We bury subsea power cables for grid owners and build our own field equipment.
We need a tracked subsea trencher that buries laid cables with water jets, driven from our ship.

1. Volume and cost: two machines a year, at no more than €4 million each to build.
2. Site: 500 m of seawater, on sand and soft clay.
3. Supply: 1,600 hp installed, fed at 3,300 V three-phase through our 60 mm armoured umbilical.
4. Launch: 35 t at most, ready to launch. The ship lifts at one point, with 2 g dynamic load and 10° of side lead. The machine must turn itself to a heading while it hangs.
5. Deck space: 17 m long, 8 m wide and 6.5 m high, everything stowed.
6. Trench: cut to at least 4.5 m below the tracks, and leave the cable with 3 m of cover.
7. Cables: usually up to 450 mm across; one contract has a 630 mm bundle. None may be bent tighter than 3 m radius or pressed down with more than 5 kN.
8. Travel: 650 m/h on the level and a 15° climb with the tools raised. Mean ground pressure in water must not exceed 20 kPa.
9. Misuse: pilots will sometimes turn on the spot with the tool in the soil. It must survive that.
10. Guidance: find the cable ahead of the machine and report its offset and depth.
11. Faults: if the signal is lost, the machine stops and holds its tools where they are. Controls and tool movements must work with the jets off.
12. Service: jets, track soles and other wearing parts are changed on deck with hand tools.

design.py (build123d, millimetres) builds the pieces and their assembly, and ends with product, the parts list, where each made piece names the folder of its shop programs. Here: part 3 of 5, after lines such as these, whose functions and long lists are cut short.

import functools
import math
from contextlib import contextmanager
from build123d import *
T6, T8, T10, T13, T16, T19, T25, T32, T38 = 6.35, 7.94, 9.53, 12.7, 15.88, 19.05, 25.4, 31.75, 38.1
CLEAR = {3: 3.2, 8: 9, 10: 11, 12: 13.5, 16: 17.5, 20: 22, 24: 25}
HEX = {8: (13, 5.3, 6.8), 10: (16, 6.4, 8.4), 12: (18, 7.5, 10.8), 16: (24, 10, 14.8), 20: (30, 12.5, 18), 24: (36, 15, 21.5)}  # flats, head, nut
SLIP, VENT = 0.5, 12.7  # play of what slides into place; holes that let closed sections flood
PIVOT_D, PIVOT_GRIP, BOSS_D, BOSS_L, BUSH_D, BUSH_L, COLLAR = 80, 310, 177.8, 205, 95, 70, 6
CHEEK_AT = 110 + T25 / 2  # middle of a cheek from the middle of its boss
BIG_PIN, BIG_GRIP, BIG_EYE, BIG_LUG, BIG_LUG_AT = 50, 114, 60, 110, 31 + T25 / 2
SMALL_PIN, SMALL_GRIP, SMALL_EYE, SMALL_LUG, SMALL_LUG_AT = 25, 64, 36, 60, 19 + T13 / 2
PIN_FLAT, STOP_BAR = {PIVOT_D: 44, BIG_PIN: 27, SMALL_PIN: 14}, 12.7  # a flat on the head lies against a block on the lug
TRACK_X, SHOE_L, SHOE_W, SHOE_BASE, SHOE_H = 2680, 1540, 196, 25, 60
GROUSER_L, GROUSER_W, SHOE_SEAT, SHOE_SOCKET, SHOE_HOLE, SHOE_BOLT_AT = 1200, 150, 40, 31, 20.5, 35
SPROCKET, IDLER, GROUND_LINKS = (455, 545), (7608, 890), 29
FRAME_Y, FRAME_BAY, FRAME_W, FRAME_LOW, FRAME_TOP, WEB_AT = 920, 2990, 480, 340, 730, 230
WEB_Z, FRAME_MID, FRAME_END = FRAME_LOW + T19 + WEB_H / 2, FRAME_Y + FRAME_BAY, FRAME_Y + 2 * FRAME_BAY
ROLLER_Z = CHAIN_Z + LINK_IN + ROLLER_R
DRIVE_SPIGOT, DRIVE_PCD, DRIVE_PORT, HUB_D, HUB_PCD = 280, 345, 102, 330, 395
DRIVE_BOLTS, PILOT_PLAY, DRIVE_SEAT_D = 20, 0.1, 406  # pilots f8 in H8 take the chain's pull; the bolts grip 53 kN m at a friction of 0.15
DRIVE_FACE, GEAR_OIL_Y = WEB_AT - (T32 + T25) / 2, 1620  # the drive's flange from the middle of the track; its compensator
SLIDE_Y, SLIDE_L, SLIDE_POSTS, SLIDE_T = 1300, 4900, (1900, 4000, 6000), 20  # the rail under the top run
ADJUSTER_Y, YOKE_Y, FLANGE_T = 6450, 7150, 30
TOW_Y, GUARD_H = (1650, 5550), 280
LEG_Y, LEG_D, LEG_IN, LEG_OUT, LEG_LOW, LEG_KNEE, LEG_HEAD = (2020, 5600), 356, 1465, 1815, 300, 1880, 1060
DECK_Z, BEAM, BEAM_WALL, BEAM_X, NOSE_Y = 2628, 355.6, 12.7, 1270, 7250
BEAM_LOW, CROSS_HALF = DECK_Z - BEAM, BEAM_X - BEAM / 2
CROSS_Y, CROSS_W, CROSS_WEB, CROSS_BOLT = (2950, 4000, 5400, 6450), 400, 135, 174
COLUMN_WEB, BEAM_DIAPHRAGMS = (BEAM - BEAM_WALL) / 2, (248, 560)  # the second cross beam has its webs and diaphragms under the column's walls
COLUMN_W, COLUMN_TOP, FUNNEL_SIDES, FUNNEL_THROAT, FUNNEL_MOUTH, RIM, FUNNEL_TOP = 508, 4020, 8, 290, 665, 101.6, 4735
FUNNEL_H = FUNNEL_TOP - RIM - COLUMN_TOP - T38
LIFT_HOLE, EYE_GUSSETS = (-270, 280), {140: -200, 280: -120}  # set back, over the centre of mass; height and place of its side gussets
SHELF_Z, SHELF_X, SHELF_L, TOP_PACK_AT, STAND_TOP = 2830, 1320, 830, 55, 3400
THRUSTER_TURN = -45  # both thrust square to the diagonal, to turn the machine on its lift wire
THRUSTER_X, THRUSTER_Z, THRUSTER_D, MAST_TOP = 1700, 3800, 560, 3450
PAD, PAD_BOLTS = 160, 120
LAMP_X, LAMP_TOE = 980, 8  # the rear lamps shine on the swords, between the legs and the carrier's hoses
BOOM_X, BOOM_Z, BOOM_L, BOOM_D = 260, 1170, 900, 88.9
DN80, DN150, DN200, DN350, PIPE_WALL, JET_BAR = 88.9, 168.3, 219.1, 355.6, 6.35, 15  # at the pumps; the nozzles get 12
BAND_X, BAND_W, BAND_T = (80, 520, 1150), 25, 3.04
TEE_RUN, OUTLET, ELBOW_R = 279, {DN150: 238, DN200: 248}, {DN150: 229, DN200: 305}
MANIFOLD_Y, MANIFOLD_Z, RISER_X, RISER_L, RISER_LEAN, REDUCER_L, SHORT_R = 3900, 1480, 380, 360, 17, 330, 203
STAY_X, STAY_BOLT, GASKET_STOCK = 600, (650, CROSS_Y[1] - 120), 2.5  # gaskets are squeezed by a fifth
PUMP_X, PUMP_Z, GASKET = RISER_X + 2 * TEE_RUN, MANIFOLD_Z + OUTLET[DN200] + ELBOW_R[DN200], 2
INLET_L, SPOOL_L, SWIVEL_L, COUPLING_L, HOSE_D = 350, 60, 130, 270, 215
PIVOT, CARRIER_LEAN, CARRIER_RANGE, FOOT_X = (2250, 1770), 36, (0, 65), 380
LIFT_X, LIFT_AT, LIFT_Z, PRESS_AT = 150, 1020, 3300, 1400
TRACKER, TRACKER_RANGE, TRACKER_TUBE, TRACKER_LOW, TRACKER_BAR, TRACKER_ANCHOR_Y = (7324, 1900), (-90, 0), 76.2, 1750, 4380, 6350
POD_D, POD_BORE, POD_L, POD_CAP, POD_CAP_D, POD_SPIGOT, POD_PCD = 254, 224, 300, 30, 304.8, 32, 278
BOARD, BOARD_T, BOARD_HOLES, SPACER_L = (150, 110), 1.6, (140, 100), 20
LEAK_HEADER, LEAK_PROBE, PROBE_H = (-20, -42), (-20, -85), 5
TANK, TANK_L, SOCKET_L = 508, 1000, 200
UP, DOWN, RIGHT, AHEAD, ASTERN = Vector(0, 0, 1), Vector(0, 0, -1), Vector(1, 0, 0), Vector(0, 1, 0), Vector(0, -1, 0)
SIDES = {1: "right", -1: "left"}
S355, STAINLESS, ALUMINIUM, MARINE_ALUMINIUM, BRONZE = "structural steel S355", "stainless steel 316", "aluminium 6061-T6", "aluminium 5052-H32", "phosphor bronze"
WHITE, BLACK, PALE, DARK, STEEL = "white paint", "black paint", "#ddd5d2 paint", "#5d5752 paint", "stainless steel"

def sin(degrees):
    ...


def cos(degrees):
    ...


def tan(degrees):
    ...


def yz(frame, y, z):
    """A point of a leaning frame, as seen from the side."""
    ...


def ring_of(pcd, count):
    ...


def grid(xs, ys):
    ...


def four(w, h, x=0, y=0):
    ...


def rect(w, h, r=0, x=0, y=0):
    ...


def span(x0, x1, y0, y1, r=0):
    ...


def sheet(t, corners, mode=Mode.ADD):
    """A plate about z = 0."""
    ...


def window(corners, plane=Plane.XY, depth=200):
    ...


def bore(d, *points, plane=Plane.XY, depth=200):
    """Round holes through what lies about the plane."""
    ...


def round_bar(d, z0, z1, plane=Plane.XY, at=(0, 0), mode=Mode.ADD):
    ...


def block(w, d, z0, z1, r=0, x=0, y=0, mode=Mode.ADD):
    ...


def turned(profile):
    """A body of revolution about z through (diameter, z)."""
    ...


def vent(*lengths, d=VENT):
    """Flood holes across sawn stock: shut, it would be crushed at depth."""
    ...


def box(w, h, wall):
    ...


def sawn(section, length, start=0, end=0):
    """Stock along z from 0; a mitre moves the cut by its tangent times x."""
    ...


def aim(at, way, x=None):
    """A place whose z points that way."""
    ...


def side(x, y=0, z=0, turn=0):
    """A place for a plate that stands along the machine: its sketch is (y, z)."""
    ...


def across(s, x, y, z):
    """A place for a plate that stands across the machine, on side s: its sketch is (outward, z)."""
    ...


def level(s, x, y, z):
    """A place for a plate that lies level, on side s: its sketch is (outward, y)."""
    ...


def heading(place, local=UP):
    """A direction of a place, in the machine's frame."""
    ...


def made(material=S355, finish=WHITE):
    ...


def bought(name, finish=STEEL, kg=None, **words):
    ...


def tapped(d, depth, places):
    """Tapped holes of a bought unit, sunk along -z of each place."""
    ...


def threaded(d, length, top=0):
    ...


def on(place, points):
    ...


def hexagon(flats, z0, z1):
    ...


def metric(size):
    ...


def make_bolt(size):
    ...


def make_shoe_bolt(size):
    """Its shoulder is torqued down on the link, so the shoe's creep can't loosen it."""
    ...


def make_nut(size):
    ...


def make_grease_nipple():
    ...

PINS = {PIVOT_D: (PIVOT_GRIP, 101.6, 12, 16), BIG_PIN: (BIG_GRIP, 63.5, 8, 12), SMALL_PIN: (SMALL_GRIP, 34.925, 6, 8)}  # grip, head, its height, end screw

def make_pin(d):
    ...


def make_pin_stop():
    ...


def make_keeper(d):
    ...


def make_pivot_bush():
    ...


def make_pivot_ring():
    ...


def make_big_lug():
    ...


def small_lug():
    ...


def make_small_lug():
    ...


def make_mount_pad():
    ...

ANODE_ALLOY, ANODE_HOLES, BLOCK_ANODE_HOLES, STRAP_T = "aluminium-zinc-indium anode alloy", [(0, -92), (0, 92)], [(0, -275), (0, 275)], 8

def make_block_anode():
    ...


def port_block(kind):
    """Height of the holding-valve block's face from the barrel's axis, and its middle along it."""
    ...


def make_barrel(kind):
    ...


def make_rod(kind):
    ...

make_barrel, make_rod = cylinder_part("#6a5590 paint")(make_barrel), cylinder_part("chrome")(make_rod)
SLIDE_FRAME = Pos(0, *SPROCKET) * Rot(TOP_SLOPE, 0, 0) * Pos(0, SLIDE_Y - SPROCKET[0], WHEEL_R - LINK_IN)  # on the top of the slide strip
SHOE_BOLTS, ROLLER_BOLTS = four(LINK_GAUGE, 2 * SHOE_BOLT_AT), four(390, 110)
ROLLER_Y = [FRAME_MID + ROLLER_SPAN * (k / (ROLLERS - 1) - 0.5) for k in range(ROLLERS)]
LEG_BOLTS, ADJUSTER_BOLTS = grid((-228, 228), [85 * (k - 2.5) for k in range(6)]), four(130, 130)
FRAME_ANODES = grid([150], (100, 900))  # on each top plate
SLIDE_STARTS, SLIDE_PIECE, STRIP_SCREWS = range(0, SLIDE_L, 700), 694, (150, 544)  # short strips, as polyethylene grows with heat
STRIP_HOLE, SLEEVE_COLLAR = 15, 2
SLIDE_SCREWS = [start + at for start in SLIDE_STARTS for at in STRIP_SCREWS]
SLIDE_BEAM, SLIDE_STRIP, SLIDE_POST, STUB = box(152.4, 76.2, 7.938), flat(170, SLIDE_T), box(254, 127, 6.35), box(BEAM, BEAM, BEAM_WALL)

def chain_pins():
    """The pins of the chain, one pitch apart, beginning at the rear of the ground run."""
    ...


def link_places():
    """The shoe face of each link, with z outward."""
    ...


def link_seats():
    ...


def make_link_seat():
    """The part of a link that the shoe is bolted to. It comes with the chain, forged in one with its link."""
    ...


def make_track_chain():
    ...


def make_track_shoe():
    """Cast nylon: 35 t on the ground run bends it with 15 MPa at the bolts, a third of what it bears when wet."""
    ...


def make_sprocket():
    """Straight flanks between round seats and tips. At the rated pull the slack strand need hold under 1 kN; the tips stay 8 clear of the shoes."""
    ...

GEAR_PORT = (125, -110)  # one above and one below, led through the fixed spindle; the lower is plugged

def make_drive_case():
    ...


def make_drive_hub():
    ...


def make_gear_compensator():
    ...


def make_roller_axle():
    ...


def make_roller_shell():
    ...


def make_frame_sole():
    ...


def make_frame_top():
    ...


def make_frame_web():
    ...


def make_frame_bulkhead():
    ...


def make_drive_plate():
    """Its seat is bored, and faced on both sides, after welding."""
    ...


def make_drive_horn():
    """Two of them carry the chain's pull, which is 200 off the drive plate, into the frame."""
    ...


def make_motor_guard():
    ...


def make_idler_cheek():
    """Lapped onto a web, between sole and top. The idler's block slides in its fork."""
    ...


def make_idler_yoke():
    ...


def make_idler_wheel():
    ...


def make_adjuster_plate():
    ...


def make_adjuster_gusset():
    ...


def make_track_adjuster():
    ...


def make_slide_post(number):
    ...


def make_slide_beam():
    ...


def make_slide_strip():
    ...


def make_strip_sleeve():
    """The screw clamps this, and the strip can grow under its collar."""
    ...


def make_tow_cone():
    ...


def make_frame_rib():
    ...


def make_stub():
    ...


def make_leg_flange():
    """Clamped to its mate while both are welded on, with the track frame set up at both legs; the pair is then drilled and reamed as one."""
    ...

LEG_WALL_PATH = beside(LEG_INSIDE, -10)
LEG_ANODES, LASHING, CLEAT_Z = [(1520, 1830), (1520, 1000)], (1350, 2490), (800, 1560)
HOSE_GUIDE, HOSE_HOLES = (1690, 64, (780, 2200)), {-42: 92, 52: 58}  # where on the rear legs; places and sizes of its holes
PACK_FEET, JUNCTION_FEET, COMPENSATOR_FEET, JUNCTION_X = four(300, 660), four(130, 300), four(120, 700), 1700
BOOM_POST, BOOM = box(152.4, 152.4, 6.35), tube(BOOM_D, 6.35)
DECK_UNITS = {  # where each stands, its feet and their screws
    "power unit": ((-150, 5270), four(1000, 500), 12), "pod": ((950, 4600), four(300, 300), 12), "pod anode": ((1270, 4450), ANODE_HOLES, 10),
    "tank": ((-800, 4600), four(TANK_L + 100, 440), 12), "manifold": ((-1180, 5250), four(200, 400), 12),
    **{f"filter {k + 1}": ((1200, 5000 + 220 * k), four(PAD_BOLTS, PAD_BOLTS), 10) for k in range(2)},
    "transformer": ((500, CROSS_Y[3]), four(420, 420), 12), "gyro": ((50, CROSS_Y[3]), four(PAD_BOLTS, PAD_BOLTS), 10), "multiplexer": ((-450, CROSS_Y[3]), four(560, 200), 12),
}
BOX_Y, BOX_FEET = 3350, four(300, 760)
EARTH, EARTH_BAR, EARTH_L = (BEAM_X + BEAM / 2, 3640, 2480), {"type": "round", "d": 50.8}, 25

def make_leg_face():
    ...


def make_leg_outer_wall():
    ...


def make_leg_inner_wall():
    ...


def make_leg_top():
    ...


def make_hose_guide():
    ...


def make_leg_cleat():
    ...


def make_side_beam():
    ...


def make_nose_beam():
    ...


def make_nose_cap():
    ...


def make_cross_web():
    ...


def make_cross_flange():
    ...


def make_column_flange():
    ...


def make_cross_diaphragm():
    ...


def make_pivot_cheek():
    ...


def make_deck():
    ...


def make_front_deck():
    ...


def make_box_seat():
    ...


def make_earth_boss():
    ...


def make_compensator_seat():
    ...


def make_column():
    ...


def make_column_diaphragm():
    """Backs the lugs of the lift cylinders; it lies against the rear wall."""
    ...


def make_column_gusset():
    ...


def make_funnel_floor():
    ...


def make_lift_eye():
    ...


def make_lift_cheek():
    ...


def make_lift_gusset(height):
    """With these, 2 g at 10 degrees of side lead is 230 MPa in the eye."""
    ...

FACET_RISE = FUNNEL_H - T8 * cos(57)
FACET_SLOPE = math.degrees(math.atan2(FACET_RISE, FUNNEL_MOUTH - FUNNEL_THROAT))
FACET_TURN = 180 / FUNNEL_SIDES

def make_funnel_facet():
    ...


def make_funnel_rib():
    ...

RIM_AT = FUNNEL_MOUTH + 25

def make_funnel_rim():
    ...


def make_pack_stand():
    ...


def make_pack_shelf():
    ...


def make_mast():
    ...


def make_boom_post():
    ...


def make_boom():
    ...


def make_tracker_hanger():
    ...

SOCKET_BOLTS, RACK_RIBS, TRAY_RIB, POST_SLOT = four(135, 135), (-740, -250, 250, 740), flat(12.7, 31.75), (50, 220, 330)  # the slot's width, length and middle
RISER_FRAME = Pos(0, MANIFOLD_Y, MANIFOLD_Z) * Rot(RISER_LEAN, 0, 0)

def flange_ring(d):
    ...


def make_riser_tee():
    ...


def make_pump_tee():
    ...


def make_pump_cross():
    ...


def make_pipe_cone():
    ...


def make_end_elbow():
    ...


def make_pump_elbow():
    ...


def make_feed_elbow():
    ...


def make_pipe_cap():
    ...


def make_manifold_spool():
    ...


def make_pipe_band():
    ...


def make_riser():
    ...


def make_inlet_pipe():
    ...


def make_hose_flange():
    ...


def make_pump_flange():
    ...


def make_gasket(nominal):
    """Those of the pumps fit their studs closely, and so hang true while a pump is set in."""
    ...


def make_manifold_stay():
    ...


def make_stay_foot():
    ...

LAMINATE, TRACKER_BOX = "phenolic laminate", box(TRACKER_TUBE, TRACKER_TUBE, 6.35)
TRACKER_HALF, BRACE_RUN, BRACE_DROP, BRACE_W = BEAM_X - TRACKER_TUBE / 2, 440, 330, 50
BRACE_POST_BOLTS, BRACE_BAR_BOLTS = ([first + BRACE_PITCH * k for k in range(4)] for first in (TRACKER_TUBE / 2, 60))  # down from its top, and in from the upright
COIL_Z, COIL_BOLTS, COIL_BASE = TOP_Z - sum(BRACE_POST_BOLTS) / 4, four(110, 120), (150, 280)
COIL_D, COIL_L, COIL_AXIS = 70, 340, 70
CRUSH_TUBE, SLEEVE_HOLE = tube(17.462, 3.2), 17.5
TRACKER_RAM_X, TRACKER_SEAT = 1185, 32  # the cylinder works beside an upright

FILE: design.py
@made(LAMINATE, "black plastic")
def make_tracker_bar():
    with BuildPart() as part:
        sawn(TRACKER_BOX, 2 * TRACKER_HALF)
        bore(SLEEVE_HOLE, *((0, TRACKER_HALF + s * (TRACKER_HALF - x)) for s in SIDES for x in BRACE_BAR_BOLTS), plane=Plane.YZ)
        vent(TRACKER_HALF)
    return part.part


@made(LAMINATE, "black plastic")
def make_tracker_brace():
    """Its origin is the inside corner between upright and bar."""
    t, open_share = TRACKER_TUBE, 1 - BRACE_W * math.hypot(BRACE_RUN, BRACE_DROP) / (BRACE_RUN * BRACE_DROP)
    with BuildPart() as part:
        sheet(T10, [(t, t), (-BRACE_RUN, t), (-BRACE_RUN, 0), (0, -BRACE_DROP), (t, -BRACE_DROP)])
        window([(-5, -5, 5), (15 - open_share * BRACE_RUN, -5, 5), (-5, 10 - open_share * BRACE_DROP, 5)])
        bore(SLEEVE_HOLE, *((t / 2, t - down) for down in BRACE_POST_BOLTS), *((-x, t / 2) for x in BRACE_BAR_BOLTS))
    return part.part


@made(ALUMINIUM, BLACK)
def make_tracker_lug():
    with BuildPart() as part:
        small_lug()
    return part.part


@made(ALUMINIUM, BLACK)
def make_tracker_eye():
    with BuildPart() as part:
        sheet(T25, [(-90, -TRACKER_TUBE / 2), (90, -TRACKER_TUBE / 2), (0, 0, 36)])
        bore(TRACKER_SEAT)
    return part.part


@made("acetal (POM)", "white plastic")
def make_tracker_bush():
    inside, outside = SMALL_PIN + 0.2, TRACKER_SEAT + 0.1  # the hangers keep it in
    with BuildPart() as part:
        turned([(inside, -SMALL_EYE / 2), (outside, -SMALL_EYE / 2), (outside, SMALL_EYE / 2 - 1), (outside - 1, SMALL_EYE / 2), (inside, SMALL_EYE / 2)])
    return part.part


def coil_set(s):
    """Three coils square to each other. With the frame down, the lateral one (along x) and the upright one (along z) read the field
    that circles the cable, and the two sets give its offset and depth from them; the one along y reads its skew."""
    block(*COIL_BASE, 0, 40, 8)
    block(40, COIL_BASE[1], 0, 28, mode=Mode.SUBTRACT)  # over the nuts of the brace
    round_bar(COIL_D, -COIL_L / 2, COIL_L / 2, Plane.XZ, (0, COIL_AXIS))
    round_bar(COIL_D, -s * 40, s * (COIL_L - 40), Plane.YZ, (COIL_L / 2 - 10, COIL_AXIS + 20))
    round_bar(COIL_D - 2, COIL_AXIS + 10, COIL_AXIS + 10 + COIL_L)
    glands("coil")
    tapped(10, 22, on(Rot(180, 0, 0), COIL_BOLTS))


COIL_SET = "three-axis induction cable tracker coil set (lateral, vertical, fore-and-aft), 24 V 5 W, "


@bought(COIL_SET + "starboard", "black plastic", 11)
def make_tracker_coil():
    with BuildPart() as part:
        coil_set(1)
    return part.part


@bought(COIL_SET + "port", "black plastic", 11)
def make_left_tracker_coil():
    with BuildPart() as part:
        coil_set(-1)
    return part.part


# ---------------------------------------------------------------- hydraulics, electrics and sensors
PACK_FACE, JUNCTION_FACE, MANIFOLD_FACE = Plane.YZ.offset(200).location, Plane.XZ.offset(90).location, aim((0, 170, 0), AHEAD, -RIGHT)
PACK_PLUGS, JUNCTION_PLUGS, POD_PLUGS, MANIFOLD_PLUGS = grid((-120, 120), (380, 285, 190)), grid((-45, 45), (470, 400, 330)), ring_of(130, 4), grid([0], (420, 310))
MUX_FACE, MUX_PLUGS, SOCKET_FACE = Plane.XZ.offset(120).location, grid((-200, -100, 0, 100, 200), (190, 90)), aim((170, -150, 290), RIGHT, AHEAD)
NIPPLE_AT, NIPPLE_L, PLUG_L, PLUG_SHANK, GLAND_L = 75, 25, 110, 20, 30  # a station is a connector between two hose nipples, with 35 for a spanner between

GLANDS = {  # where each hose or lead leaves a unit, which way, and the gland's size
    "termination box": {"fibre": ((170, 200, 320), RIGHT, 40), "telemetry": ((170, 200, 220), RIGHT, 40), "earth": ((170, 290, 90), RIGHT, 24),
                        **{name: ((x, 340, z), AHEAD, 70) for name, (x, z) in zip(("left pump", "transformer", "right pump", "power unit"), grid((-70, 70), (130, 290)))}},
    "transformer": {"in": ((0, -100, 540), UP, 60), "out": ((100, 80, 540), UP, 40)},
    "power unit": {"cable": ((0, 0, 520), UP, 70), "suction": ((850, -125, 290), ASTERN, 130), "pressure": ((950, 0, 420), UP, 60), "drain": ((780, 0, 420), UP, 40)},
    "filter": {"in": ((55, 0, 70), RIGHT, 60), "out": ((-55, 0, 70), -RIGHT, 60)},
    "manifold": {"lead": ((0, -130, 480), UP, 40), **{name: ((0, y, 480), UP, 60) for name, y in (("return", -30), ("pressure", 90))}},
    "compensator": {"oil": ((0, 315, 120), AHEAD, 50), "sensor": ((0, 315, 220), AHEAD, 24)},
    "pump": {"cable": ((0, 210, 1600), AHEAD, 70)}, "gear compensator": {"oil": ((60, 0, 70), RIGHT, 30)},
    "camera": {"lead": ((30, 0, 100), RIGHT, 24)}, "lamp": {"lead": ((0, -70, 180), ASTERN, 24)}, "sonar": {"lead": ((0, 40, 70), AHEAD, 24)},
    "coil": {"lead": ((0, -COIL_L / 2, COIL_AXIS), ASTERN, 24)}, "inclinometer": {"lead": ((0, 45, 45), AHEAD, 24)},
    "gyro": {"lead": ((0, -60, 200), ASTERN, 24)}, "beacon": {"lead": ((0, 45, 70), AHEAD, 24)}, "altimeter": {"lead": ((0, 30, 70), AHEAD, 24)},
}
TANK_BOX, POD_TUBE_BORE, POD_FOOT = box(TANK, TANK, 9.525), POD_D - 2 * 15.875, 350
POD_SEAL, POD_GROOVES, POD_ROOT = (212, 4), [(10, 15.5), (20.5, 26)], POD_BORE - 6.4  # two rings at each end, stretched by 2.6 %
TAILS, TAIL_L = {20: (15, 22), 25: (20, 28), 50: (50, 62), 100: (90, 102)}, 60  # bore and seat of each size
TANK_PORTS = {  # end, place on it (y, z), size; the compensators give 32 l, where rods, cooling and depth take 23
    "suction": (1, (0, -150), 100), "case drain": (1, (150, 150), 20), "right compensator": (1, (-150, 150), 25),
    "right track drain": (1, (-150, 30), 20), "right thruster drain": (1, (150, 30), 20), "left track drain": (-1, (150, 30), 20), "left thruster drain": (-1, (-150, 150), 20),
    "return": (-1, (0, 150), 50), "left compensator": (-1, (-150, 0), 25),
}
TANK_DRAIN, TANK_FILLER, TANK_HOLE = (150, -225), 100, 20


def glands(kind):
    for at, way, d in GLANDS[kind].values():
        round_bar(d, -10, GLAND_L, Plane(at, z_dir=way))


def stations(face, points):
    for x, y in points:
        for s in SIDES:
            round_bar(34, 0, NIPPLE_L, Plane(face), (x + s * NIPPLE_AT, y))
    tapped(16, 24, on(face, points))


def feet(w, d, points, screw=12):
    block(w, d, 0, 15, 12)
    with Locations(*on(Pos(0, 0, 15), points)):
        CounterBoreHole(CLEAR[screw] / 2, 1.3 * screw, 15 - T13, 15)


@bought("compensated oil-filled valve pack, proportional valves with CAN drivers, 24 V 30 W, 250 bar", BLACK, 190)
def make_valve_pack():
    with BuildPart() as part:
        feet(360, 710, PACK_FEET)
        block(400, 590, 15, 430, 20)
        block(416, 606, 430, 460, 20)
        for x, y in grid((-180, 180), (-270, -90, 90, 270)):
            round_bar(24, 460, 476, at=(x, y))
        stations(PACK_FACE, PACK_PLUGS)
    return part.part


@bought("compensated oil-filled junction box, 24 V, 6 ways", BLACK, 35)
def make_junction_box():
    with BuildPart() as part:
        feet(180, 340, JUNCTION_FEET)
        block(190, 180, 15, 520, 15)
        tapped(16, 24, on(JUNCTION_FACE, JUNCTION_PLUGS))
    return part.part


@bought("wet-mate bulkhead connector M16, keyed, 8 ways 20 A, with plug and locking sleeve", "#a32630 plastic", 0.3)
def make_connector():
    with BuildPart() as part:
        turned([(0, -PLUG_SHANK), (16, -PLUG_SHANK), (16, 0), (34, 0), (34, 15), (46, 18), (46, 75), (28, PLUG_L), (0, PLUG_L)])
    threaded(16, PLUG_SHANK)
    return part.part


def diaphragm_can(z, at):
    """The compensator that keeps an oil-filled box at the sea's pressure."""
    round_bar(170, z, z + 90, at=at)
    round_bar(190, z + 40, z + 52, at=at)


@bought("oil-filled umbilical termination box with compensator: terminals for four separate 3300 V circuits, fibre splice tray", "grey paint", 210)
def make_termination_box():
    with BuildPart() as part:
        feet(350, 810, BOX_FEET)
        block(340, 680, 15, 400, 25)
        block(360, 700, 400, 425, 25)
        diaphragm_can(425, (0, 180))
        glands("termination box")
        round_bar(112, -75, 0, Plane(SOCKET_FACE), mode=Mode.SUBTRACT)
        tapped(12, 18, on(SOCKET_FACE, SOCKET_BOLTS))
    return part.part


@bought("subsea transformer and converter 3300 V to 24 V 600 W, oil-filled, with compensator", "#3a4f9c paint", 240)
def make_transformer():
    with BuildPart() as part:
        feet(470, 470, DECK_UNITS["transformer"][1])
        turned([(0, 15), (420, 15), (420, 500), (460, 500), (460, 540), (0, 540)])
        diaphragm_can(540, (-100, 60))
        glands("transformer")
    return part.part


@bought("subsea hydraulic power unit 3300 V 190 kW, 380 l/min at 250 bar, compensated oil-filled motor with piston pump", "#3a4f9c paint", 1250)
def make_power_unit():
    with BuildPart() as part:
        feet(1080, 560, DECK_UNITS["power unit"][1])
        block(900, 300, 15, 150)
        for d, x0, x1 in ((470, -650, 560), (520, -610, -560), (520, 480, 530), (340, 560, 700), (270, 700, 1050)):
            round_bar(d, x0, x1, Plane.YZ, (0, 290))
        glands("power unit")
    return part.part


@bought("oil and power distribution manifold, 380 l/min at 250 bar, with relief valve and 24 V CAN splitter", "aluminium", 110)
def make_oil_manifold():
    with BuildPart() as part:
        feet(260, 460, DECK_UNITS["manifold"][1])
        block(240, 340, 15, 480, 15)
        glands("manifold")
        stations(MANIFOLD_FACE, MANIFOLD_PLUGS)
    return part.part


@bought("weld-in hose tail DN{}", material=STAINLESS)
def make_hose_tail(size):
    inside, seat = TAILS[size]
    with BuildPart() as part:
        turned([(inside, -T6), (seat - SLIP, -T6), (seat - SLIP, 0), (seat + 28, 0), (seat + 28, 12), (seat + 10, 12), (seat + 10, TAIL_L), (inside, TAIL_L)])
    return part.part


@bought("fill and bleed valve M24 with 1 bar relief and bonded seal", kg=0.6, material=STAINLESS)
def make_tank_filler():
    with BuildPart() as part:
        hexagon(36, 0, 20)
        turned([(0, -22), (24, -22), (24, 0), (32, 0), (32, 70), (20, 75), (20, 95), (0, 95)])
    threaded(24, 22)
    return part.part


@bought("screw plug M{} with bonded seal", material=STAINLESS)
def make_plug(d):
    with BuildPart() as part:
        hexagon(HEX[d][0], 0, HEX[d][1])
        round_bar(d, -d, 0)
    threaded(d, d)
    return part.part


@bought("umbilical armour clamp, 20 kN, with weak link", "dark grey paint", 16, material=STAINLESS)
def make_armour_clamp():
    with BuildPart() as part:
        feet(175, 175, SOCKET_BOLTS)
        turned([(0, -70), (100, -70), (110, -60), (110, 120), (80, SOCKET_L), (0, SOCKET_L)])
        bore(62, depth=3 * SOCKET_L)
    return part.part


@bought("umbilical receptacle with plug, 3300 V, four three-phase circuits (2 x 120 A, 50 A, 2 A), fibres and stop loop", "dark grey paint", 28)
def make_umbilical_socket():
    with BuildPart() as part:
        feet(175, 175, SOCKET_BOLTS)
        turned([(0, -70), (100, -70), (110, -60), (110, 150), (80, SOCKET_L), (0, SOCKET_L)])
    return part.part


@bought("subsea inclinometer, 24 V 1 W", "black plastic", 1.5)
def make_inclinometer():
    with BuildPart() as part:
        feet(PAD, PAD, four(PAD_BOLTS, PAD_BOLTS), 10)
        block(90, 90, 15, 75, 12)
        glands("inclinometer")
    return part.part


@bought("high-pressure oil filter, 10 micron, 250 bar", "grey paint", 24)
def make_oil_filter():
    with BuildPart() as part:
        feet(PAD, PAD, four(PAD_BOLTS, PAD_BOLTS), 10)
        turned([(0, 15), (120, 15), (120, 110), (105, 115), (105, 400), (70, 430), (0, 430)])
        glands("filter")
    return part.part


@bought("spring-loaded pressure compensator, 16 litres, with level sensor", "#b5a383 plastic", 38)
def make_compensator():
    with BuildPart() as part:
        feet(170, 750, COMPENSATOR_FEET)
        block(80, 500, 15, 60)
        round_bar(250, -310, 310, Plane.XZ, (0, 160))
        for y in (-300, 300):
            round_bar(280, y - 15, y + 15, Plane.XZ, (0, 160))
        glands("compensator")
    return part.part


@made(STAINLESS, STEEL)
def make_tank_shell():
    with BuildPart() as part:
        sawn(TANK_BOX, TANK_L)
        bore(TANK_HOLE, (0, TANK_FILLER), plane=Plane.XZ.offset(-TANK / 2), depth=40)
    return part.part


@made(STAINLESS, STEEL)
def make_tank_end(hand):
    with BuildPart() as part:
        sheet(T10, rect(TANK - 4, TANK - 4, 12))
        for s, at, size in TANK_PORTS.values():
            if SIDES[s] == hand:
                bore(TAILS[size][1], at)
        if hand == "left":
            bore(TANK_HOLE, TANK_DRAIN)
    return part.part


@made(STAINLESS, STEEL)
def make_tank_foot():
    with BuildPart() as part:
        sheet(T13, span(-150, 35, -260, 260, 15))
        bore(CLEAR[12], *grid([0], (-220, 220)))
    return part.part


THRUSTER = "ducted hydraulic thruster, 500 propeller, 250 bar, piston motor with case drain"


@bought(THRUSTER, "#2f4278 paint", 55)
def make_thruster_duct():
    axis = Plane.YZ.shift_origin((0, 0, THRUSTER_Z - MAST_TOP - T16))
    with BuildPart() as part:
        feet(PAD, PAD, four(PAD_BOLTS, PAD_BOLTS), 10)
        block(80, 60, 15, axis.origin.Z - 258)
        section = [(-140, 262), (-125, THRUSTER_D / 2), (60, THRUSTER_D / 2), (140, 262), (135, 254), (-110, 254)]
        revolve(Face(Wire.make_polygon([(x, 0, axis.origin.Z + r) for x, r in section])), Axis(axis.origin, RIGHT))
        round_bar(140, -260, -20, axis)
        round_bar(40, -20, 60, axis)
        with Locations(axis.location * Pos(0, 0, -70)), PolarLocations(162, 3):
            Box(196, 14, 70)
    return part.part


@bought(THRUSTER, "aluminium", 7)
def make_propeller():
    with BuildPart() as part:
        turned([(40.2, -19.5), (130, -19.5), (130, 70), (60, 120), (0, 125), (0, 60.5), (40.2, 60.5)])
        with Locations(Pos(0, 0, 30)), PolarLocations(140, 4):
            Box(196, 150, 8, rotation=(25, 0, 0))
    return part.part


@bought("subsea pan-and-tilt camera, 24 V 15 W", "#2f4f9e paint", 14)
def make_camera():
    with BuildPart() as part:
        feet(PAD, PAD, four(PAD_BOLTS, PAD_BOLTS), 10)
        turned([(0, 15), (70, 15), (70, 230), (130, 240), (130, 400), (0, 400)])
        round_bar(110, -110, 110, Plane.YZ, (0, 340))
        round_bar(85, -110, 130, Plane.XZ, (-140, 340))
        glands("camera")
    return part.part


@bought("subsea LED lamp, 24 V 30 W", BLACK, 4)
def make_lamp():
    with BuildPart() as part:
        feet(PAD, PAD, four(PAD_BOLTS, PAD_BOLTS), 10)
        block(30, 50, 15, 150)
        round_bar(80, -50, 70, Plane.XZ, (0, 180))
        round_bar(120, -90, -50, Plane.XZ, (0, 180))
        glands("lamp")
    return part.part


@bought("scanning sonar with depth sensor, 24 V 15 W", "black plastic", 9)
def make_sonar():
    with BuildPart() as part:
        feet(PAD, PAD, four(PAD_BOLTS, PAD_BOLTS), 10)
        round_bar(90, 15, 130)
        with Locations((0, 0, 200)):
            Sphere(105)
        glands("sonar")
    return part.part


@bought("subsea fibre-optic multiplexer, 24 V 25 W: video, Ethernet, serial and CAN channels over one fibre pair", "aluminium", 45)
def make_multiplexer():
    with BuildPart() as part:
        feet(610, 250, DECK_UNITS["multiplexer"][1])
        block(500, 240, 15, 260, 20)
        tapped(16, 24, on(MUX_FACE, MUX_PLUGS))
    return part.part


@bought("subsea fibre-optic gyro compass with pitch and roll, 24 V 15 W", "aluminium", 12)
def make_gyro():
    with BuildPart() as part:
        feet(PAD, PAD, four(PAD_BOLTS, PAD_BOLTS), 10)
        turned([(0, 15), (130, 15), (130, 270), (120, 280), (0, 280)])
        glands("gyro")
    return part.part


@bought("acoustic positioning transponder, 24 V 8 W", "black plastic", 5)
def make_beacon():
    with BuildPart() as part:
        feet(PAD, PAD, four(PAD_BOLTS, PAD_BOLTS), 10)
        turned([(0, 15), (95, 15), (95, 340), (70, 350), (70, 400), (50, 420), (0, 420)])
        glands("beacon")
    return part.part


@bought("subsea altimeter, 24 V 5 W", "black plastic", 2)
def make_altimeter():
    with BuildPart() as part:
        feet(PAD, PAD, four(PAD_BOLTS, PAD_BOLTS), 10)
        round_bar(65, 15, 190)
        glands("altimeter")
    return part.part


@bought("bolt-on lashing ring, 2 t", "yellow paint", 6)
def make_lashing_ring():
    with BuildPart() as part:
        block(90, 240, 0, 15, 20)
        block(70, 120, 15, 50, 15)
        with Locations(Plane.YZ.location * Pos(0, 105)):
            Torus(70, 22)
        bore(CLEAR[12], *ANODE_HOLES, depth=32)
    return part.part


@made(ALUMINIUM, "black anodised aluminium")
def make_pod_tube():
    with BuildPart() as part:
        ends = [(POD_BORE + 5, 0), (POD_BORE, 8), (POD_BORE, POD_SPIGOT + 3), (POD_TUBE_BORE, POD_SPIGOT + 5)]
        turned([(POD_D, 0), *ends, *((d, POD_L - z) for d, z in reversed(ends)), (POD_D, POD_L)])
    return part.part


def pod_cap():
    spigot = POD_BORE - 0.2
    grooves = [corner for low, high in POD_GROOVES for corner in ((spigot, low), (POD_ROOT, low), (POD_ROOT, high), (spigot, high))]
    turned([(0, -POD_CAP), (POD_CAP_D, -POD_CAP), (POD_CAP_D, 0), (spigot, 0), *grooves, (spigot, POD_SPIGOT - 1), (spigot - 2, POD_SPIGOT), (0, POD_SPIGOT)])


@made(ALUMINIUM, "black anodised aluminium")
def make_pod_base():
    with BuildPart() as part:
        pod_cap()
        bore(CLEAR[10], *ring_of(POD_PCD, 8))
        bore(3, *four(*BOARD_HOLES), plane=Plane.XY.offset(POD_SPIGOT), depth=20)
    return part.part


@made(ALUMINIUM, "black anodised aluminium")
def make_pod_lid():
    with BuildPart() as part:
        pod_cap()
        bore(CLEAR[10], *ring_of(POD_PCD, 8))
        bore(16, *POD_PLUGS, (0, 0))  # the middle one is for the vacuum test
    return part.part


@made(STAINLESS, STEEL)
def make_pod_foot():
    with BuildPart() as part:
        sheet(T13, rect(POD_FOOT, POD_FOOT, 20))
        bore(CLEAR[12], *DECK_UNITS["pod"][1])
        bore(10, *ring_of(POD_PCD, 8))
    return part.part


@bought("O-ring of {} bore and {} cord, NBR 70, drawn as stretched".format(*POD_SEAL), "black rubber", material="rubber NBR")
def make_pod_seal():
    with BuildPart() as part:
        Torus(POD_ROOT / 2 + POD_SEAL[1] / 2, POD_SEAL[1] / 2)
    return part.part


@bought("tie rod {}, threaded at both ends", material=STAINLESS)
def make_tie_rod(size):
    d, length = metric(size)
    with BuildPart() as part:
        round_bar(d, -length, 0)
    threaded(d, 15, 15 - length)
    threaded(d, 30)
    return part.part


@bought("hexagon spacer M3 x 20, male-female", "brass", 0.004)
def make_spacer():
    with BuildPart() as part:
        hexagon(5.5, 0, SPACER_L)
        round_bar(3, -6, 0)
        tapped(3, 8, [Pos(0, 0, SPACER_L)])
    threaded(3, 6)
    return part.part


@bought("self-adhesive water leak probe", "black plastic", 0.005)
def make_leak_probe():
    with BuildPart() as part:
        block(30, 15, 0, PROBE_H, 2)
    return part.part


@made("FR4", "green plastic")
def make_control_board():
    with BuildPart() as part:
        block(*BOARD, 0, BOARD_T)
        bore(CLEAR[3], *four(*BOARD_HOLES))
    return part.part


# ---------------------------------------------------------------- putting it together
FLATS = {}  # which way the flat of each pin looks
PORTS = {}  # where a hose or lead ends: its body, and a place whose z points away
COPIES, JOINS, BODIES, GROUPS, JOINTS, LOOPS, DRIVES, COUPLES = {}, [], {"frame": []}, [], [], [], [], []
OPEN = [("frame", [])]  # the body and the steps of each unit that is being built
REACH = 700  # how far a piece is drawn back to be clear


@contextmanager
def unit(name, way=UP, body=None, travel=10 * REACH, path=None):
    """What is built aside, and then brought in from that way."""
    OPEN.append((body or OPEN[-1][0], []))
    yield
    GROUPS.append({"group": name, "steps": OPEN.pop()[1]})
    step(["@" + name], way, travel, path)


def copy(shape, place, body=None):
    COPIES.setdefault(shape.label, []).append(Compound(shape.wrapped.Moved(place.wrapped)))
    name = f"{shape.label}-{len(COPIES[shape.label])}"
    BODIES.setdefault(body or OPEN[-1][0], []).append(name)
    return name


def step(names, way=UP, travel=REACH, path=None):
    OPEN[-1][1].append({"put": names} | ({"path": path} if path else {"from": way, "travel": travel}))


def fit(shape, *places, way=UP, weld=(), press=(), **words):
    """One step of assembly: copies that come from one way, each welded or pressed to the copies named."""
    names = [copy(shape, place) for place in places]
    for how, others in (("weld", weld), ("press", press)):
        JOINS.extend([name, other, how] for name in names for other in ([others] if isinstance(others, str) else others))
    step(names, way, **words)
    return names[0] if len(names) == 1 else names


def bolts(size, place, points, grip=0, make=make_bolt, singly=False, aside=None, then=None):
    """Screws whose heads bear on the place's z = 0; with a grip, each gets a nut. They go in singly where they stand round
    something; in narrow places they are first brought in by the moves then and aside (toward the middle of the pattern)."""
    way, (d, length) = heading(place), metric(size)
    for some in [[p] for p in points] if singly or aside or then else [points]:
        more = [move for move in (aside and heading(place, [*map(math.copysign, aside, some[0]), 0]), then) if move]
        fit(make(size), *on(place, some), path=[way * (length + (20 if then else 5)), *more])
        if grip:
            fit(make_nut(f"M{d}"), *on(place * Pos(0, 0, -grip - HEX[d][2]), some), path=[way * (grip - length - 5), *more])


def mount(shape, place, holes, size="M12x25", foot=T13, travel=REACH, then=None, aside=None):
    """A unit that is screwed down by its feet."""
    fit(shape, place, path=[heading(place) * travel, *([then] if then else [])])
    bolts(size, place * Pos(0, 0, foot), holes, singly=True, aside=aside, then=then)


def pin_stop(d, at, way, toward, on_copy, make=make_pin_stop):
    """The block that keeps a pin from turning, on the lug that its head bears on."""
    face = {PIVOT_D: CHEEK_AT + T25 / 2 + T19, BIG_PIN: BIG_LUG_AT + T25 / 2, SMALL_PIN: SMALL_LUG_AT + T13 / 2}[d]
    FLATS[tuple(round(v) for v in at)] = toward
    place = aim(Vector(at) + way * (face + STOP_BAR / 2), way, toward) * aim((PIN_FLAT[d] + SLIP + STOP_BAR / 2, -1.5 * STOP_BAR, 0), AHEAD, RIGHT)
    fit(make(), place, way=way, weld=on_copy, travel=20)


def pin(d, at, way, body=None, inward=None):
    """A headed pin, put in from that way and kept by a plate and a screw. Inward: how these two reach a narrow place."""
    grip, _, _, screw = PINS[d]
    head, length = aim(Vector(at) + way * (grip / 2), way, FLATS[tuple(round(v) for v in at)]), {8: 20, 12: 25, 16: 35}[screw]
    step([copy(make_pin(d), head, body)], way, travel=grip + 5)
    for shape, place, travel in ((make_keeper(d), Pos(0, 0, -grip - T6 / 2), 5), (make_bolt(f"M{screw}x{length}"), Pos(0, 0, -grip - T6) * Rot(180, 0, 0), length + 5)):
        step([copy(shape, head * place, body)], path=[way * -travel, *([inward] if inward else [])])


def nipple(place, d):
    fit(make_grease_nipple(), place * aim((d / 2, 0, 0), RIGHT), way=heading(place, RIGHT), travel=30)


def bushes(boss, place):
    for s in SIDES:
        fit(make_pivot_bush(), aim(place.position + RIGHT * (s * BOSS_L / 2), RIGHT * s), way=RIGHT * s, press=boss, travel=BUSH_L + 5)
    nipple(place, BOSS_D)


def lugs(shape, d, x, at, turn, on_copy, frame=Location(), head=1, stop=make_pin_stop):
    """A pair of lugs about a pin whose head lies on that side; unturned, they stand on a floor."""
    places = [frame * side(x + s * {BIG_PIN: BIG_LUG_AT, SMALL_PIN: SMALL_LUG_AT}[d], *at, turn) for s in SIDES]
    pair = fit(shape, *places, way=heading(places[0], AHEAD), weld=on_copy, travel=150)
    pin_stop(d, (frame * Pos(x, *at)).position, RIGHT * head, heading(places[0], ASTERN), pair[head < 0], stop)


def swung(point, pivot, angle):
    return yz(Pos(0, *pivot) * Rot(angle, 0, 0), point[0] - pivot[0], point[1] - pivot[1])


def hinge(name, on_body, moves, at, limits=None, axis=RIGHT, **words):
    JOINTS.append({"name": name, "type": "hinge", "on": on_body, "moves": moves, "at": at, "axis": axis} | ({"range": limits} if limits else {}) | words)


def cylinder(kind, name, x, base, eye, bodies, pivot, limits, path=None, then=None):
    """A cylinder between two bodies, with the joints that let it follow them. It enters its lugs sideways unless a path is given."""
    a, b, (holder, mover) = Vector(x, *base), Vector(x, *eye), bodies
    barrel = aim(a, b - a, RIGHT * (-1 if kind == "tilt" else 1))
    parts = [copy(make_barrel(kind), barrel, name + " barrel"), copy(make_rod(kind), aim(b, a - b, RIGHT), name + " rod")]
    step(parts, path=path or [heading(barrel, AHEAD) * 250, then])
    PORTS[name] = name + " barrel", barrel * aim((0, *port_block(kind)), AHEAD, RIGHT)
    reaches = [Vector(x, *swung(eye, pivot, limits[0] + (limits[1] - limits[0]) * k / 12)) - a for k in range(13)]
    strokes, swings = [r.length - (b - a).length for r in reaches], [math.degrees(math.asin((b - a).normalized().cross(r.normalized()).X)) for r in reaches]
    hinge(name + " swing", holder, name + " barrel", a, [math.floor(min(swings)) - 1, math.ceil(max(swings)) + 1])
    JOINTS.append({"name": name + " stroke", "type": "slide", "on": name + " barrel", "moves": name + " rod", "at": b, "axis": (b - a).normalized(), "range": [math.floor(min(strokes)), math.ceil(max(strokes))]})
    LOOPS.append({"between": [name + " rod", mover], "at": b, "axis": RIGHT})
    return parts


def drive(joint, by, rated, peak, speed):
    """A cylinder's brake is its pair of holding valves."""
    DRIVES.append({"joint": joint, "by": by, "rated": rated, "peak": peak, "speed": speed, "brake": "thruster" not in joint})


def ports(kind, place, name=None):
    for gland, (at, way, _) in GLANDS[kind].items():
        PORTS[f"{name or kind} {gland}"] = OPEN[-1][0], place * aim(Vector(at) + way * GLAND_L, way)


def track_frame(s):
    x, out, mid = s * TRACK_X, RIGHT * s, [FRAME_Y + FRAME_BAY * f for f in (0.5, 1.5)]
    soles = [fit(make_frame_sole(), Pos(x, mid[0], FRAME_LOW + T19 / 2))]
    soles.append(fit(make_frame_sole(), Pos(x, mid[1], FRAME_LOW + T19 / 2) * Rot(0, 0, 180), weld=soles))
    walls = [fit(make_frame_bulkhead(), *(across(1, x, y, WEB_Z) for y in ys), weld=sole) for sole, ys in zip(soles, ((FRAME_Y + 15, 2200), (5780, FRAME_END - T10 / 2)))]
    webs = {(u, k): fit(make_frame_web(), side(x + s * u * (WEB_AT - T10 / 2), mid[k], WEB_Z, 180 * k), way=out * u, weld=[soles[k], *walls[k]]) for u in SIDES for k in (0, 1)}
    tops = [fit(make_frame_top(), Pos(x, mid[k], FRAME_TOP - T13 / 2) * Rot(0, 0, 180 * k), weld=[webs[1, k], webs[-1, k], walls[k][k]]) for k in (0, 1)]
    plate = fit(make_drive_plate(), side(x - s * (WEB_AT - T32 / 2), *SPROCKET), way=ASTERN, weld=[soles[0], tops[0], webs[-1, 0]])
    JOINS.extend([first, second, "weld"] for first, second in (tops, *((webs[u, 0], webs[u, 1]) for u in SIDES)))
    for z, flange in ((FRAME_LOW + T19 / 2, soles[0]), (FRAME_TOP - T19 / 2, tops[0])):
        fit(make_drive_horn(), level(s, TRACK_X, 0, z), way=out, weld=[plate, flange])
    fit(make_motor_guard(), level(s, TRACK_X - WEB_AT, 0, SPROCKET[1]), way=-out, weld=[plate, webs[-1, 0]])
    for u in SIDES:
        fit(make_idler_cheek(), side(x + s * u * (WEB_AT + T25 / 2)), way=out * u, weld=[webs[u, 1], soles[1], tops[1]])
    stop = fit(make_adjuster_plate(), across(1, x, ADJUSTER_Y - T38 / 2, IDLER[1]), weld=tops[1])
    fit(make_adjuster_gusset(), *(side(x + u * (WEB_AT - T16 / 2), ADJUSTER_Y - T38, FRAME_TOP) for u in SIDES), weld=[tops[1], stop])
    posts = [fit(make_slide_post(k + 1), aim((x, y, FRAME_TOP), UP, AHEAD), weld=tops[y > FRAME_Y + FRAME_BAY]) for k, y in enumerate(SLIDE_POSTS)]
    fit(make_slide_beam(), SLIDE_FRAME * aim((x, 0, -SLIDE_T - SLIDE_BEAM["h"] / 2), AHEAD, RIGHT), weld=posts)
    for k in (0, 1):
        fit(make_tow_cone(), aim((x + s * WEB_AT, TOW_Y[k], WEB_Z), out), way=out, weld=webs[1, k])
        fit(make_frame_rib(), across(s, TRACK_X + WEB_AT, (2200, 6300)[k], WEB_Z), way=out, weld=webs[1, k])
        stub = fit(make_stub(), aim((x - s * WEB_AT, LEG_Y[k] + LEG_D / 2, WEB_Z), -out, AHEAD), way=-out, weld=webs[-1, k])
        fit(make_leg_flange(), aim((s * (LEG_OUT + 1.5 * T25), LEG_Y[k] + LEG_D / 2, WEB_Z), -out, AHEAD * -s), way=-out, weld=stub)
    return hung_pad((x - s * WEB_AT, GEAR_OIL_Y, WEB_Z), -out, webs[-1, 0], -90 * s)


def track(s):
    x, out, name, wheels = s * TRACK_X, RIGHT * s, SIDES[s], {}
    with unit(name + " track frame"):
        pad = track_frame(s)
    instrument(make_gear_compensator(), pad, name + " gear compensator")
    for u in SIDES:
        for place in on(Pos(x, FRAME_MID - u * FRAME_BAY / 2, FRAME_TOP) * Rot(0, 0, 90 - 90 * u), FRAME_ANODES):
            mount(make_block_anode(), place, BLOCK_ANODE_HOLES, "M12x20", STRAP_T)
    for k, y in enumerate(ROLLER_Y):
        at, body = (x, y, ROLLER_Z), f"{name} roller {k + 1}"
        wheels[body] = copy(make_roller_shell(), side(*at), body)
        step([copy(make_roller_axle(), Pos(at)), wheels[body]], DOWN)
        bolts("M16x45", Pos(x, y, FRAME_LOW - 25) * Rot(180, 0, 0), ROLLER_BOLTS)
        hinge(body, "frame", body, at)
    fit(make_slide_strip(), *(SLIDE_FRAME * aim((x, y, -SLIDE_T / 2), AHEAD, RIGHT) for y in SLIDE_STARTS))
    fit(make_strip_sleeve(), *on(SLIDE_FRAME, grid([x], SLIDE_SCREWS)), way=heading(SLIDE_FRAME), travel=50)
    bolts("M8x30", SLIDE_FRAME * Pos(0, 0, SLEEVE_COLLAR), grid([x], SLIDE_SCREWS))

    y, z = min(chain_pins())
    phase = math.degrees(math.atan2(z - SPROCKET[1], y - SPROCKET[0]))
    case, hub = aim((x - s * DRIVE_FACE, *SPROCKET), out, AHEAD), Pos(0, *SPROCKET) * Rot(phase, 0, 0) * aim((x - s * DRIVE_FACE, 0, 0), out, AHEAD)
    motor = [copy(make_drive_case(), case), copy(make_drive_hub(), hub, name + " sprocket")]
    step(motor, out)
    for port, y in ((" track", -60), (" track drain", 10), (" brake", 60)):
        PORTS[name + port] = "frame", case * aim((y, s * DRIVE_PORT, -240), AHEAD * s, RIGHT)
    PORTS[name + " gear case"] = "frame", case * aim((0, s * GEAR_PORT[0], GEAR_PORT[1]), AHEAD * s)
    bolts("M20x50", case * Pos(0, 0, -T25) * Rot(180, 0, 0), ring_of(DRIVE_PCD, DRIVE_BOLTS), then=out * -10)
    OPEN.append((name + " sprocket", OPEN[-1][1]))
    sprocket = fit(make_sprocket(), hub * Pos(0, 0, DRIVE_FACE), way=out)
    bolts("M20x65", hub * Pos(0, 0, DRIVE_FACE + T38 / 2), ring_of(HUB_PCD, DRIVE_BOLTS))
    OPEN.pop()
    hinge(name + " track", "frame", name + " sprocket", (x, *SPROCKET))
    drive(name + " track", motor, 30000, 34000, 34)  # 160 cm3 at 250 bar through 60:1 is 38 kN m before losses; 760 m/h

    mount_at = aim((x, ADJUSTER_Y, IDLER[1]), AHEAD, RIGHT)
    fit(make_track_adjuster(), mount_at)
    bolts("M20x60", mount_at * Pos(0, 0, -T38) * Rot(180, 0, 0), ADJUSTER_BOLTS)
    idler = copy(make_idler_wheel(), side(x, *IDLER), name + " idler")
    step([copy(make_idler_yoke(), Pos(x, *IDLER)), idler], AHEAD)
    bolts("M20x60", mount_at * Pos(0, 0, YOKE_Y - ADJUSTER_Y - FLANGE_T) * Rot(180, 0, 0), ADJUSTER_BOLTS, aside=(0, 150))
    hinge(name + " idler", "frame", name + " idler", (x, *IDLER))

    chain = copy(make_track_chain(), Pos(x, 0, 0))
    seats = [copy(make_link_seat(), Pos(x, 0, 0) * place) for place in link_seats()]
    OPEN[-1][1].append({"put": [chain, *seats], "in_place": "wound"})  # laid round open and closed by its master pin
    for body, wheel in (wheels | {name + " idler": idler}).items():
        COUPLES.append({"follows": body, "drive": name + " track", "between": [wheel, sprocket], "belt": chain})
    runs = {}
    for link in link_places():
        runs.setdefault(tuple(round(v, 4) for v in heading(link)), []).append(Pos(x, 0, 0) * link)
    for links in runs.values():
        fit(make_track_shoe(), *links, way=heading(links[0]), travel=100)
        fit(make_shoe_bolt(f"20x{SHOE_SEAT}"), *(p for link in links for p in on(link * Pos(0, 0, SHOE_SEAT), SHOE_BOLTS)), way=heading(links[0]), travel=100)


def leg(s, y):
    out, mid = RIGHT * s, y + LEG_D / 2
    rear = fit(make_leg_face(), across(s, 0, y + T13 / 2, 0))
    walls = [fit(make_leg_outer_wall(), side(s * (LEG_OUT - T16 / 2), mid), way=AHEAD, weld=rear), fit(make_leg_inner_wall(), across(s, 0, mid, 0), way=AHEAD, weld=rear)]
    front = fit(make_leg_face(), across(s, 0, y + LEG_D - T13 / 2, 0), way=AHEAD, weld=walls)
    top = fit(make_leg_top(), level(s, 0, mid, DECK_Z - T13 / 2), weld=[rear, front])
    flange = fit(make_leg_flange(), aim((s * (LEG_OUT + T25 / 2), mid, WEB_Z), out, AHEAD * s), way=out, weld=[rear, front])
    if y == LEG_Y[0]:
        fit(make_hose_guide(), *(aim((s * HOSE_GUIDE[0], y, z), DOWN * s, RIGHT * s) for z in HOSE_GUIDE[2]), way=ASTERN, weld=rear)
        fit(make_leg_cleat(), *(side(s * (LEG_WALL_PATH[0][0] - (T10 + T13) / 2), mid, z) for z in CLEAT_Z), way=-out, weld=walls[1], travel=50)
    return rear, front, top, flange


def hung_pad(at, way, on_copy, turn=0):
    """A tapped pad for a camera, lamp, sonar or thruster; gives the place of its face."""
    place = aim(at, way, AHEAD if Vector(way).X else RIGHT) * Rot(0, 0, turn)
    fit(make_mount_pad(), place * Pos(0, 0, T16 / 2), way=way, weld=on_copy, travel=100)
    return place * Pos(0, 0, T16)

def chassis():
    """One weldment: legs, beams, deck and lift column. Gives the places of its pads, and the legs' flanges."""
    beams, noses, legs, pads, webs, flanges = {}, {}, {}, {}, {}, {}
    beam_at = lambda s, y: aim((s * BEAM_X, y + LEG_D, DECK_Z - BEAM / 2), AHEAD, RIGHT)
    for s in SIDES:
        beams[s] = fit(make_side_beam(), beam_at(s, LEG_Y[0]))
        for k, y in enumerate(LEG_Y):
            with unit(f"{SIDES[s]} {('rear', 'front')[k]} leg", (ASTERN, AHEAD)[k], travel=REACH):
                legs[s, k] = leg(s, y)
            JOINS.append([legs[s, k][1 - k], beams[s], "weld"])
            pads["flange", s, k] = legs[s, k][3]
        noses[s] = fit(make_nose_beam(), beam_at(s, LEG_Y[1]), way=AHEAD, weld=legs[s, 1][1])
        fit(make_nose_cap(), across(s, BEAM_X, NOSE_Y + T10 / 2, DECK_Z - BEAM / 2), way=AHEAD, weld=noses[s])
        hangers = fit(make_tracker_hanger(), *(side(s * (BEAM_X + u * SMALL_LUG_AT)) for u in SIDES), way=DOWN, weld=noses[s])
        pin_stop(SMALL_PIN, (s * BEAM_X, *TRACKER), RIGHT * s, (UP * 2 + ASTERN).normalized(), hangers[0])
    for k, y in enumerate(CROSS_Y):
        with unit(f"cross beam {k + 1}", travel=REACH):
            ends = list((noses if y > LEG_Y[1] else beams).values())
            flange, web_at = (make_column_flange(), COLUMN_WEB) if k == 1 else (make_cross_flange(), CROSS_WEB)
            low = fit(flange, Pos(0, y, BEAM_LOW + T25 / 2), weld=ends)
            webs[k] = fit(make_cross_web(), *(across(1, 0, y + u * web_at, DECK_Z - BEAM / 2) for u in (-1, 1)), weld=[low, *ends])
            inside = fit(make_cross_diaphragm(), *(side(s * x, y, DECK_Z - BEAM / 2) for s in SIDES for x in BEAM_DIAPHRAGMS), weld=[low, *webs[k]]) if k == 1 else []
            flanges[k] = low, fit(flange, Pos(0, y, DECK_Z - T25 / 2), weld=[*webs[k], *ends, *inside])  # slot welds hold it to the diaphragms
    for s in SIDES:
        for u in SIDES:
            cheek = fit(make_pivot_cheek(), side(s * FOOT_X + u * CHEEK_AT), way=ASTERN, weld=[webs[0][0], flanges[0][0]])
            ring = fit(make_pivot_ring(), aim((s * FOOT_X + u * (CHEEK_AT + T25 / 2), *PIVOT), RIGHT * u), way=RIGHT * u, weld=cheek, travel=50)
            if u == s:
                pin_stop(PIVOT_D, (s * FOOT_X, *PIVOT), RIGHT * s, UP, ring)
    fit(make_deck(), Pos(0, 0, DECK_Z + T13 / 2), weld=[*beams.values(), flanges[2][1]])
    fit(make_front_deck(), Pos(0, 0, DECK_Z + T13 / 2), weld=flanges[3][1])
    column = fit(make_column(), Pos(0, CROSS_Y[1], DECK_Z), weld=flanges[1][1])
    for z in (LIFT_Z - 90, LIFT_Z + 90):
        fit(make_column_diaphragm(), Pos(0, CROSS_Y[1], z), weld=column, travel=1000)
    for s in SIDES:
        fit(make_column_gusset(), across(s, 0, CROSS_Y[1], 0), way=RIGHT * s, weld=[column, flanges[1][1]])
        lugs(make_big_lug(), BIG_PIN, s * LIFT_X, LIFT_BASE, 90, column, head=s)
        stands = [fit(make_pack_stand(), across(s, 0, y, 0), weld=base) for y, base in ((LEG_Y[0] + T13 / 2, legs[s, 0][2]), (LEG_Y[0] + SHELF_L + 1.5 * T13, beams[s]))]
        fit(make_pack_shelf(), Pos(s * SHELF_X, SHELF_Y, SHELF_Z - T13 / 2), weld=stands)
        fit(make_compensator_seat(), level(s, COMPENSATOR_X, COMPENSATOR_Y, BEAM_LOW - T13 / 2), way=DOWN, weld=beams[s])
        pads["camera", s] = hung_pad((s * BEAM_X, 2500, BEAM_LOW), DOWN, beams[s], 90 - 90 * s)
        pads["lamp", s] = hung_pad((s * LAMP_X, CROSS_Y[0], BEAM_LOW), DOWN, flanges[0][0], LAMP_TOE * s)
        pads["head lamp", s] = hung_pad((s * BEAM_X, 7120, DECK_Z), UP, noses[s])
        y = LEG_Y[s > 0] + LEG_D / 2
        turn = THRUSTER_TURN + 90 - 90 * s
        mast = fit(make_mast(), Pos(s * THRUSTER_X, y, DECK_Z) * Rot(0, 0, turn), weld=legs[s, s > 0][2])
        pads["thruster", s] = hung_pad((s * THRUSTER_X, y, MAST_TOP), UP, mast, turn)
    fit(make_box_seat(), Pos(BEAM_X, BOX_Y, DECK_Z + T16 / 2), weld=beams[1])
    fit(make_earth_boss(), aim(EARTH, RIGHT), way=RIGHT, weld=beams[1], travel=50)
    lugs(make_small_lug(), SMALL_PIN, TRACKER_RAM_X, TRACKER_BASE, 180, noses[1])
    pads["head camera"] = hung_pad((-450, CROSS_Y[3], BEAM_LOW), DOWN, flanges[3][0], 180)
    pads["altimeter"] = hung_pad((0, CROSS_Y[3], BEAM_LOW), DOWN, flanges[3][0])
    pads["beacon"] = hung_pad((-BEAM_X, 6700, DECK_Z), UP, noses[-1], 180)
    post = fit(make_boom_post(), aim((BOOM_X, CROSS_Y[2], BEAM_LOW), DOWN, RIGHT), way=DOWN, weld=flanges[2][0])
    boom = fit(make_boom(), aim((BOOM_X - BOOM_POST["w"] / 2, CROSS_Y[2], BOOM_Z), -RIGHT), way=-RIGHT, weld=post)
    pads["sonar", -1] = hung_pad((BOOM_X - BOOM_POST["w"] / 2 - BOOM_L, CROSS_Y[2], BOOM_Z), -RIGHT, boom)
    pads["sonar", 1] = hung_pad((BOOM_X, CROSS_Y[2] + BOOM_POST["h"] / 2, BOOM_Z), AHEAD, post)
    with unit("funnel", travel=REACH):
        base = Pos(0, CROSS_Y[1], COLUMN_TOP + T38)
        floor = fit(make_funnel_floor(), base * Pos(0, 0, -T38 / 2), weld=column)
        turns = [base * Rot(0, 0, 2 * FACET_TURN * k) for k in range(FUNNEL_SIDES)]
        ribs = fit(make_funnel_rib(), *(turn * Rot(0, 0, FACET_TURN) * across(1, 0, 0, 0) for turn in turns), weld=floor)
        for k, turn in enumerate(turns):
            slope = Vector(cos(FACET_SLOPE), 0, sin(FACET_SLOPE))
            place = turn * aim((FUNNEL_THROAT, 0, FUNNEL_H - FACET_RISE), AHEAD.cross(slope), AHEAD) * Pos(0, 0, T8 / 2)
            fit(make_funnel_facet(), place, weld=[ribs[k - 1], ribs[k]])
        with unit("lift eye", travel=REACH):
            eye = fit(make_lift_eye(), base * side(0), weld=floor)
            for s in SIDES:
                fit(make_lift_cheek(), base * side(s * (T38 + T19) / 2, *LIFT_HOLE), way=RIGHT * s, weld=eye, travel=100)
                for height, y in EYE_GUSSETS.items():
                    fit(make_lift_gusset(height), base * across(s, 0, y, 0), way=RIGHT * s, weld=[eye, floor], travel=300)
        for k, turn in enumerate(turns):
            fit(make_funnel_rim(), turn * aim((RIM_AT, -RIM_AT * tan(FACET_TURN), FUNNEL_H + RIM / 2), AHEAD, RIGHT), weld=[ribs[k - 1], ribs[k]], travel=200)
    return pads


def coupled(face, shape):
    """A gasket on a flange face, and what is bolted onto it."""
    fit(make_gasket(150), face * Pos(0, 0, GASKET / 2), way=heading(face), travel=50)
    name = fit(shape, face * Pos(0, 0, GASKET + T19 / 2 * (shape.label == "Blind flange")), way=heading(face), travel=100)
    bolts("M20x65", face * Pos(0, 0, GASKET + T19), flange_ring(DN150), GASKET + 2 * T19, aside=(0, 110))
    return name


def after_elbow(place, r):
    return place * Pos(r, 0, r) * Rot(0, 90, 0)


INLET_ELBOW = aim((-PUMP_X, MANIFOLD_Y, MANIFOLD_Z - OUTLET[DN150] - INLET_L), DOWN, (-sin(35), -cos(35), 0))
riser_face = lambda s: RISER_FRAME * Pos(s * RISER_X, 0, OUTLET[DN150] + RISER_L + T19)


def manifold():
    spool = fit(make_manifold_spool(), aim((TEE_RUN - RISER_X, MANIFOLD_Y, MANIFOLD_Z), RIGHT))
    for s in SIDES:
        out, at = RIGHT * s, lambda x: (s * x, MANIFOLD_Y, MANIFOLD_Z)
        band = lambda k, pipe: fit(make_pipe_band(), aim(at(BAND_X[k]), out), way=out, weld=pipe, travel=200)
        band(0, spool)
        tee = fit(make_riser_tee(), RISER_FRAME * Pos(s * RISER_X, 0, 0), way=out, weld=spool)
        band(1, tee)
        feed = fit(make_pump_tee() if s > 0 else make_pump_cross(), Pos(at(PUMP_X)), way=out, weld=tee)
        band(2, feed)
        cone = fit(make_pipe_cone(), aim(at(PUMP_X + TEE_RUN), out), way=out, weld=feed)
        end = aim(at(PUMP_X + TEE_RUN + REDUCER_L), out, (0, -1, -1))
        fit(make_pipe_cap(), after_elbow(end, SHORT_R), way=heading(end, RIGHT), weld=fit(make_end_elbow(), end, way=out, weld=cone))
        rise = aim((s * PUMP_X, MANIFOLD_Y, MANIFOLD_Z + OUTLET[DN200]), UP, AHEAD)
        fit(make_pump_flange(), after_elbow(rise, ELBOW_R[DN200]) * Pos(0, 0, T25 / 2), way=AHEAD, weld=fit(make_pump_elbow(), rise, weld=feed))
        riser = fit(make_riser(), RISER_FRAME * Pos(s * RISER_X, 0, OUTLET[DN150]), way=heading(RISER_FRAME), weld=tee)
        fit(make_hose_flange(), riser_face(s) * Pos(0, 0, -T19 / 2), way=heading(RISER_FRAME), weld=riser)
        stay = fit(make_manifold_stay(), side(s * STAY_X), weld=tee, travel=100)
        fit(make_stay_foot(), level(s, *STAY_BOLT, BEAM_LOW - T13 / 2), weld=stay, travel=100)
    pipe = fit(make_inlet_pipe(), INLET_ELBOW * Pos(0, 0, -INLET_L), way=DOWN, weld=feed)
    bend = fit(make_feed_elbow(), INLET_ELBOW, way=DOWN, weld=pipe)
    fit(make_hose_flange(), after_elbow(INLET_ELBOW, ELBOW_R[DN150]) * Pos(0, 0, T19 / 2), way=heading(INLET_ELBOW, RIGHT), weld=bend)
